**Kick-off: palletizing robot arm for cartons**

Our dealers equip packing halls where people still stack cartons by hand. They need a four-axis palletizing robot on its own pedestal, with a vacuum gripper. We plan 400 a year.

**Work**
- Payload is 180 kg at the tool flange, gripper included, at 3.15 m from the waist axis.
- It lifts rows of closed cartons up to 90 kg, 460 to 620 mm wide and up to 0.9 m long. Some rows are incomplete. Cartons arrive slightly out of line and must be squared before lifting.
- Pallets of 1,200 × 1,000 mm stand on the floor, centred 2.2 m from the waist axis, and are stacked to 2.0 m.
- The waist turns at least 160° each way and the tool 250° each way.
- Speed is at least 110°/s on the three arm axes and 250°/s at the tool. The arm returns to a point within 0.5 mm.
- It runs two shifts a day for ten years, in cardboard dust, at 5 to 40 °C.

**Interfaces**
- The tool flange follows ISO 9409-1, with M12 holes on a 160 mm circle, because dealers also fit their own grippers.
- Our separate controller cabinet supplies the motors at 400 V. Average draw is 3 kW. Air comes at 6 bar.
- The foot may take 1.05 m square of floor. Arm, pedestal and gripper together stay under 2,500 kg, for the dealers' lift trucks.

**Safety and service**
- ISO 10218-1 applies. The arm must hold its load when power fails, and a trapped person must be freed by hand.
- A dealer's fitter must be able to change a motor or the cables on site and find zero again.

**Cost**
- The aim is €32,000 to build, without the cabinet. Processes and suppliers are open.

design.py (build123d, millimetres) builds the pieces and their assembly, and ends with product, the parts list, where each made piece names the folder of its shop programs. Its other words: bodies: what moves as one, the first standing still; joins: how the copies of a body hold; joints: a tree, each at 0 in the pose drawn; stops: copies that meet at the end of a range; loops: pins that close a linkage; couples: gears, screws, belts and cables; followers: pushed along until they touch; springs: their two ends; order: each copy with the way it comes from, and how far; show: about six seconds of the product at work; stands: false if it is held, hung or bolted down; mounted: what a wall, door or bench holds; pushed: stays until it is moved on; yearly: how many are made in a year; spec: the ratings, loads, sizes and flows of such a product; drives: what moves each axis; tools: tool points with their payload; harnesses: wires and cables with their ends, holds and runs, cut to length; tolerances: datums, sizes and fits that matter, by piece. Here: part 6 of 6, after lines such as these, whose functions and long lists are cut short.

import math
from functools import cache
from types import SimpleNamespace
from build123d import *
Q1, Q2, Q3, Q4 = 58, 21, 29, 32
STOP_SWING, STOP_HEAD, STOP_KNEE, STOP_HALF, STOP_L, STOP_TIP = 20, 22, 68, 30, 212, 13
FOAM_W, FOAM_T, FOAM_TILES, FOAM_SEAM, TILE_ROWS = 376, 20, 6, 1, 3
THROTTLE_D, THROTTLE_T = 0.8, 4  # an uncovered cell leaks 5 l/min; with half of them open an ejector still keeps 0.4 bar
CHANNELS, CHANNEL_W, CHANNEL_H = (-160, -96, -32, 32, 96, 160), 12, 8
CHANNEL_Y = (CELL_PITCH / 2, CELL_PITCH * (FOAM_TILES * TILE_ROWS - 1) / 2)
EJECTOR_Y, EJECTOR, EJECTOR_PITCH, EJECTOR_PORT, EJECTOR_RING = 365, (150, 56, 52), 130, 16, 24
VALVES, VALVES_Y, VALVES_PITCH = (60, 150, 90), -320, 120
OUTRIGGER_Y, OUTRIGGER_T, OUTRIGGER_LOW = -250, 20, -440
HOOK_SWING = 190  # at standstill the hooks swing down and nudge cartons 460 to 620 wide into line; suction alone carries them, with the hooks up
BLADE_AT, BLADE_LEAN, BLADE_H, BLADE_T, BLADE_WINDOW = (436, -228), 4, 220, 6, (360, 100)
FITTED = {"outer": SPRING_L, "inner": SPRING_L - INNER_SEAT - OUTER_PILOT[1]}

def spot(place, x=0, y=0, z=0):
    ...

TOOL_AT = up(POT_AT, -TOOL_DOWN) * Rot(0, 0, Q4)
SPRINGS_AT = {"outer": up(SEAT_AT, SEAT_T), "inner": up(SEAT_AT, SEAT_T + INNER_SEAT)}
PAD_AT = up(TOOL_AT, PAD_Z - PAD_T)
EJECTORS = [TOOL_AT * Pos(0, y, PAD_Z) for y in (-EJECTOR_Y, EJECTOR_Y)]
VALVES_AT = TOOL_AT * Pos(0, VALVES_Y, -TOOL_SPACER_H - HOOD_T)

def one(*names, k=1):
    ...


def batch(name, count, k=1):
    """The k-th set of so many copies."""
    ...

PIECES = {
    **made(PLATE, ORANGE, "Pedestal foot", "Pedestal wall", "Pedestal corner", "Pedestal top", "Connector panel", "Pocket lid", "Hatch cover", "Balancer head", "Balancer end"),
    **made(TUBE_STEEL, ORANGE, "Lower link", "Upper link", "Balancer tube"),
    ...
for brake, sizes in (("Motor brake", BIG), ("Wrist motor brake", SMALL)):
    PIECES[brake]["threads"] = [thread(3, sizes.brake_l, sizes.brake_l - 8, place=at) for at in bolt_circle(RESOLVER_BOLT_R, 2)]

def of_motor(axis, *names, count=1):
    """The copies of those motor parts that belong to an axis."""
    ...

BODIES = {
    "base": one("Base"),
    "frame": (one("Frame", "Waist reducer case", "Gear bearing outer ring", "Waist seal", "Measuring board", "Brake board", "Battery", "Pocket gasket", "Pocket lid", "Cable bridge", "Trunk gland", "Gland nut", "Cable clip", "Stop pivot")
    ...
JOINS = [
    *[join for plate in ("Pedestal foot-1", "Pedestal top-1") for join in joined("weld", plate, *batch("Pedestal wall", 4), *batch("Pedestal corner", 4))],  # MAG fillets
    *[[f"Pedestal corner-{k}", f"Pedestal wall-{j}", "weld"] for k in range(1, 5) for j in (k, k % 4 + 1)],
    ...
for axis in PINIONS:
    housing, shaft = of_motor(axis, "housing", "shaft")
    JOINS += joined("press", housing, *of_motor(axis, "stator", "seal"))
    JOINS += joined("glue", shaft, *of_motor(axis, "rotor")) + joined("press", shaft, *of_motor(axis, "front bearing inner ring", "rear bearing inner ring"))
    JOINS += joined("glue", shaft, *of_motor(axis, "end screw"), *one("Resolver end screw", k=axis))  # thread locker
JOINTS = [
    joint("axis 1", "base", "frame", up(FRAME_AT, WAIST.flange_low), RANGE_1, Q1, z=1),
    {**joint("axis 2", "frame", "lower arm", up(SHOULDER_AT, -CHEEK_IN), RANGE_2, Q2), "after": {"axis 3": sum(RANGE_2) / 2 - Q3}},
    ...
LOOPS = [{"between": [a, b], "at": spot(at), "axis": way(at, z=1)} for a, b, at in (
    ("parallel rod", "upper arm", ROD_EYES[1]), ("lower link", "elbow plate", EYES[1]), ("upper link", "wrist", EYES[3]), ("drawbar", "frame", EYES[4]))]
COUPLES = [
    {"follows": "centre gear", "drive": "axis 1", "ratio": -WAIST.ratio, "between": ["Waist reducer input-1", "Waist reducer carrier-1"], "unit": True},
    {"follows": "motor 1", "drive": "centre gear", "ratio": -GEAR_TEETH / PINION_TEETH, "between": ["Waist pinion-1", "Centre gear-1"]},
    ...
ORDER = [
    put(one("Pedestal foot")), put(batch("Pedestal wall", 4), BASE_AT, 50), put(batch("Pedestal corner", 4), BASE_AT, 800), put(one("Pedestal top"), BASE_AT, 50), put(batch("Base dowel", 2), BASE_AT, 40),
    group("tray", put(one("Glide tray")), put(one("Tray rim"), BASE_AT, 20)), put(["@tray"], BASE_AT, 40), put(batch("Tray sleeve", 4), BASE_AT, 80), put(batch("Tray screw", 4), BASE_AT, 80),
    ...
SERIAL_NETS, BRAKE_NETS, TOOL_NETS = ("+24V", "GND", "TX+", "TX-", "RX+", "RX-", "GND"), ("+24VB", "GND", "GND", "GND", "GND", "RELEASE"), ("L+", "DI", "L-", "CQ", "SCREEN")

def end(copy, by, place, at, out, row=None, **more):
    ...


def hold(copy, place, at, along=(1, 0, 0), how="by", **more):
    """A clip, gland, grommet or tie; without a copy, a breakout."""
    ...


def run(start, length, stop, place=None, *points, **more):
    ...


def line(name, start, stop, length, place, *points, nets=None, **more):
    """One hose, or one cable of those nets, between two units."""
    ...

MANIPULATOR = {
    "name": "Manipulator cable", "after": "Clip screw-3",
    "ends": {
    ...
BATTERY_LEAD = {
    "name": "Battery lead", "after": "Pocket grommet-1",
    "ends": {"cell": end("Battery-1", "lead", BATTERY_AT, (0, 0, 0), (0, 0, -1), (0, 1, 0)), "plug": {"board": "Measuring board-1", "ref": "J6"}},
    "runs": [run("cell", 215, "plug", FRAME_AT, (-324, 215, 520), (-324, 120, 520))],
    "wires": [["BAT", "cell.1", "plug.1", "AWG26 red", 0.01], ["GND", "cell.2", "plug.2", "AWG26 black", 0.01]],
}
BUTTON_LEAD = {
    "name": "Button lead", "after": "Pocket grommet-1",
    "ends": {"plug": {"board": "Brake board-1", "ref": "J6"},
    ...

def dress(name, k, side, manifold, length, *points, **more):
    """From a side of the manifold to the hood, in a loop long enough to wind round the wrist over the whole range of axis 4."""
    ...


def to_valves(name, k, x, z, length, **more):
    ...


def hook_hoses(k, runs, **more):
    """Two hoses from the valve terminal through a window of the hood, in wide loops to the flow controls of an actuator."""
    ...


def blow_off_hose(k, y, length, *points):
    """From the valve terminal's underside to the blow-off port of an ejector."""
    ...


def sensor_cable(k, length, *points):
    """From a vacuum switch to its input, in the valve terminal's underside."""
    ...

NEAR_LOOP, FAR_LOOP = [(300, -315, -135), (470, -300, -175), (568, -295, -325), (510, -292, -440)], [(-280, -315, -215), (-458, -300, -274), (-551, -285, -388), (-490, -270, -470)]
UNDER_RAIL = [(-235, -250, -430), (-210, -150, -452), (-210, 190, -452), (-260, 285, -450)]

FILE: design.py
HARNESSES = [
    MANIPULATOR, BATTERY_LEAD, BUTTON_LEAD, sensor_cable(1, 265), sensor_cable(2, 440),
    hook_hoses(1, [run("shut", 880, "port 1", TOOL_AT, *NEAR_LOOP), run("open", 950, "port 2", TOOL_AT, *NEAR_LOOP)]),
    hook_hoses(2, [run("shut", 830, "tie", TOOL_AT, *FAR_LOOP), run("open", 920, "tie", TOOL_AT, *FAR_LOOP), run("tie", 765, "port 1", TOOL_AT, *UNDER_RAIL), run("tie", 765, "port 2", TOOL_AT, *UNDER_RAIL)],
               holds={"tie": hold("Outrigger-1", TOOL_AT, (-310, OUTRIGGER_Y - 5.5, -404), how="tie")}),
    dress("Vacuum supply 1", 3, 1, (20, -20), 1340, (170, 200, 180), (280, 440, 20), (350, 420, -280), (280, 210, -430)),
    dress("Vacuum supply 2", 2, 1, (-5, -20), 1320, (145, 195, 175), (245, 420, 20), (315, 410, -250), (265, 200, -395)),
    dress("Hook supply", 1, -1, (20, -50), 1290, (160, -170, 140), (300, -250, 0), (420, -80, -200), (380, 140, -310), (230, 140, -330)),
    dress("Gripper cable", 0, 1, (10, -52), 1310, (140, 190, 140), (200, 360, 0), (260, 370, -200), (240, 200, -300), nets=TOOL_NETS, cover="conduit 17"),
    to_valves("Valve supply 1", 3, -18, -70, 360), to_valves("Valve supply 2", 2, 0, -70, 330), to_valves("Valve supply 3", 1, 18, -70, 305), to_valves("Valve cable", 0, 0, -46, 295, nets=TOOL_NETS),
    *[line(f"Ejector hose {k + 1}", end("Valve terminal-1", "fitting", VALVES_AT, (0, y, -VALVES[2]), (0, 0, -1)), end(f"Ejector-{k + 1}", "fitting", EJECTORS[k], (0, 0, EJECTOR[2]), (0, 0, 1)), length, TOOL_AT, *points)
      for k, (y, length, *points) in enumerate(((-10, 235), (40, 790, (0, -230, -310), (0, 0, -335), (0, 290, -325))))],
    blow_off_hose(1, -40, 230), blow_off_hose(2, 15, 830, (45, -240, -305), (45, 0, -335), (35, 290, -325)),
]


def pose(waist, lower, upper, seconds, turn=0, hooks=0):
    """A move to those axis angles, with the gripper kept square to the cell."""
    return {"move": {"axis 1": waist - Q1, "axis 2": lower - Q2, "axis 3": upper - Q3, "axis 4": Q1 - waist + turn, "hook 1": hooks, "hook 2": hooks}, "seconds": seconds}


SHUT = 180 - BLADE_LEAN  # the hooks' pads lie flat on the cartons

product = {
    "name": "Four-axis palletizing robot, 180 kg at 3.15 m, with pedestal and carton gripper",
    "yearly": 400,
    "pieces": PIECES,
    "bodies": BODIES,
    "joins": JOINS,
    "joints": JOINTS,
    "loops": LOOPS,
    "couples": COUPLES,
    "springs": [{"copy": f"{which.capitalize()} spring-1", "from": ["drawbar", spot(at)], "to": ["balancer", spot(at, z=FITTED[which])]} for which, at in SPRINGS_AT.items()],
    "stops": [*[{"joint": f"hook {k}", "at": at, "between": [f"Hook actuator vane-{k}", absorber]} for k in (1, 2) for at, absorber in zip((0, HOOK_SWING), batch("Shock absorber", 2, k))],
              *[{"joint": "stop pin", "at": at, "between": one("Stop pin", "Frame")} for at in (-STOP_SWING, STOP_SWING)]],
    "followers": [{"joint": "stop pin", "between": ["Stop pin-1", *batch("Waist buffer", 2)], "pushed": True},
                  *[{"joint": f"plunger {k}", "between": [f"Shock absorber plunger-{k}", f"Hook actuator vane-{(k + 1) // 2}"], "toward": 1} for k in range(1, 5)]],
    # Motor torque x ratio x 0.8. With 180 kg, weight asks 3400 N m at most of axis 2 after the balancer, and 4100 N m of axis 3.
    "drives": [
        *[{"joint": f"axis {axis}", "by": of_motor(axis, "stator", "rotor"), "rated": rated, "peak": peak, "speed": speed, "brake": True}
          for axis, rated, peak, speed in ((1, 4600, 11700, 130), (2, 5100, 12800, 130), (3, 5100, 12800, 130), (4, 530, 1480, 300))],
        *[{"joint": f"hook {k}", "by": one("Hook actuator case", "Hook actuator vane", k=k), "rated": 17, "peak": 20, "speed": 360} for k in (1, 2)],
    ],
    "tools": [{"on": "Tool disc-1", "at": spot(TOOL_AT), "payload_kg": 180}],  # the gripper's own 78 kg are part of this load
    "tolerances": {"together": [["Adapter plate", "Hood"], ["Hood", "Tool spacer"], ["Adapter plate", "Tool spacer"]]},  # the hood dowels' holes are reamed with these three bolted up
    "harnesses": HARNESSES,
    "order": ORDER,
    "show": [pose(Q1, Q2, Q3, 0.7, hooks=SHUT), pose(Q1, Q2, Q3, 0.7), pose(Q1, 12, 8, 0.7), pose(-125, 20, 10, 1.7, -90), pose(-125, 52, 48, 0.9, -90),
             pose(-125, 20, 10, 0.8, -90), pose(Q1, 12, 8, 1.7), pose(Q1, Q2, Q3, 0.7)],
    "stands": False,
    "mounted": ["Pedestal foot-1"],
    "spec": {"grams": (1650 + 330 + 64) * 1000,  # the robot's own mass, with estimates for pedestal and gripper
             "volts": 400, "watts": 3000, "mates": [["Tool disc-1", "PCD 160"]],
             "flows": [{"of": "air", "bar": 0.6, "in": spot(PAD_AT, CHANNELS[3], sum(CHANNEL_Y) / 2, z), "out": spot(EJECTORS[1], z=20), "bore": clear}
                       for z, clear in ((-FOAM_T, THROTTLE_D), (CHANNEL_H / 2, 6))]},  # a vacuum of that depth
}
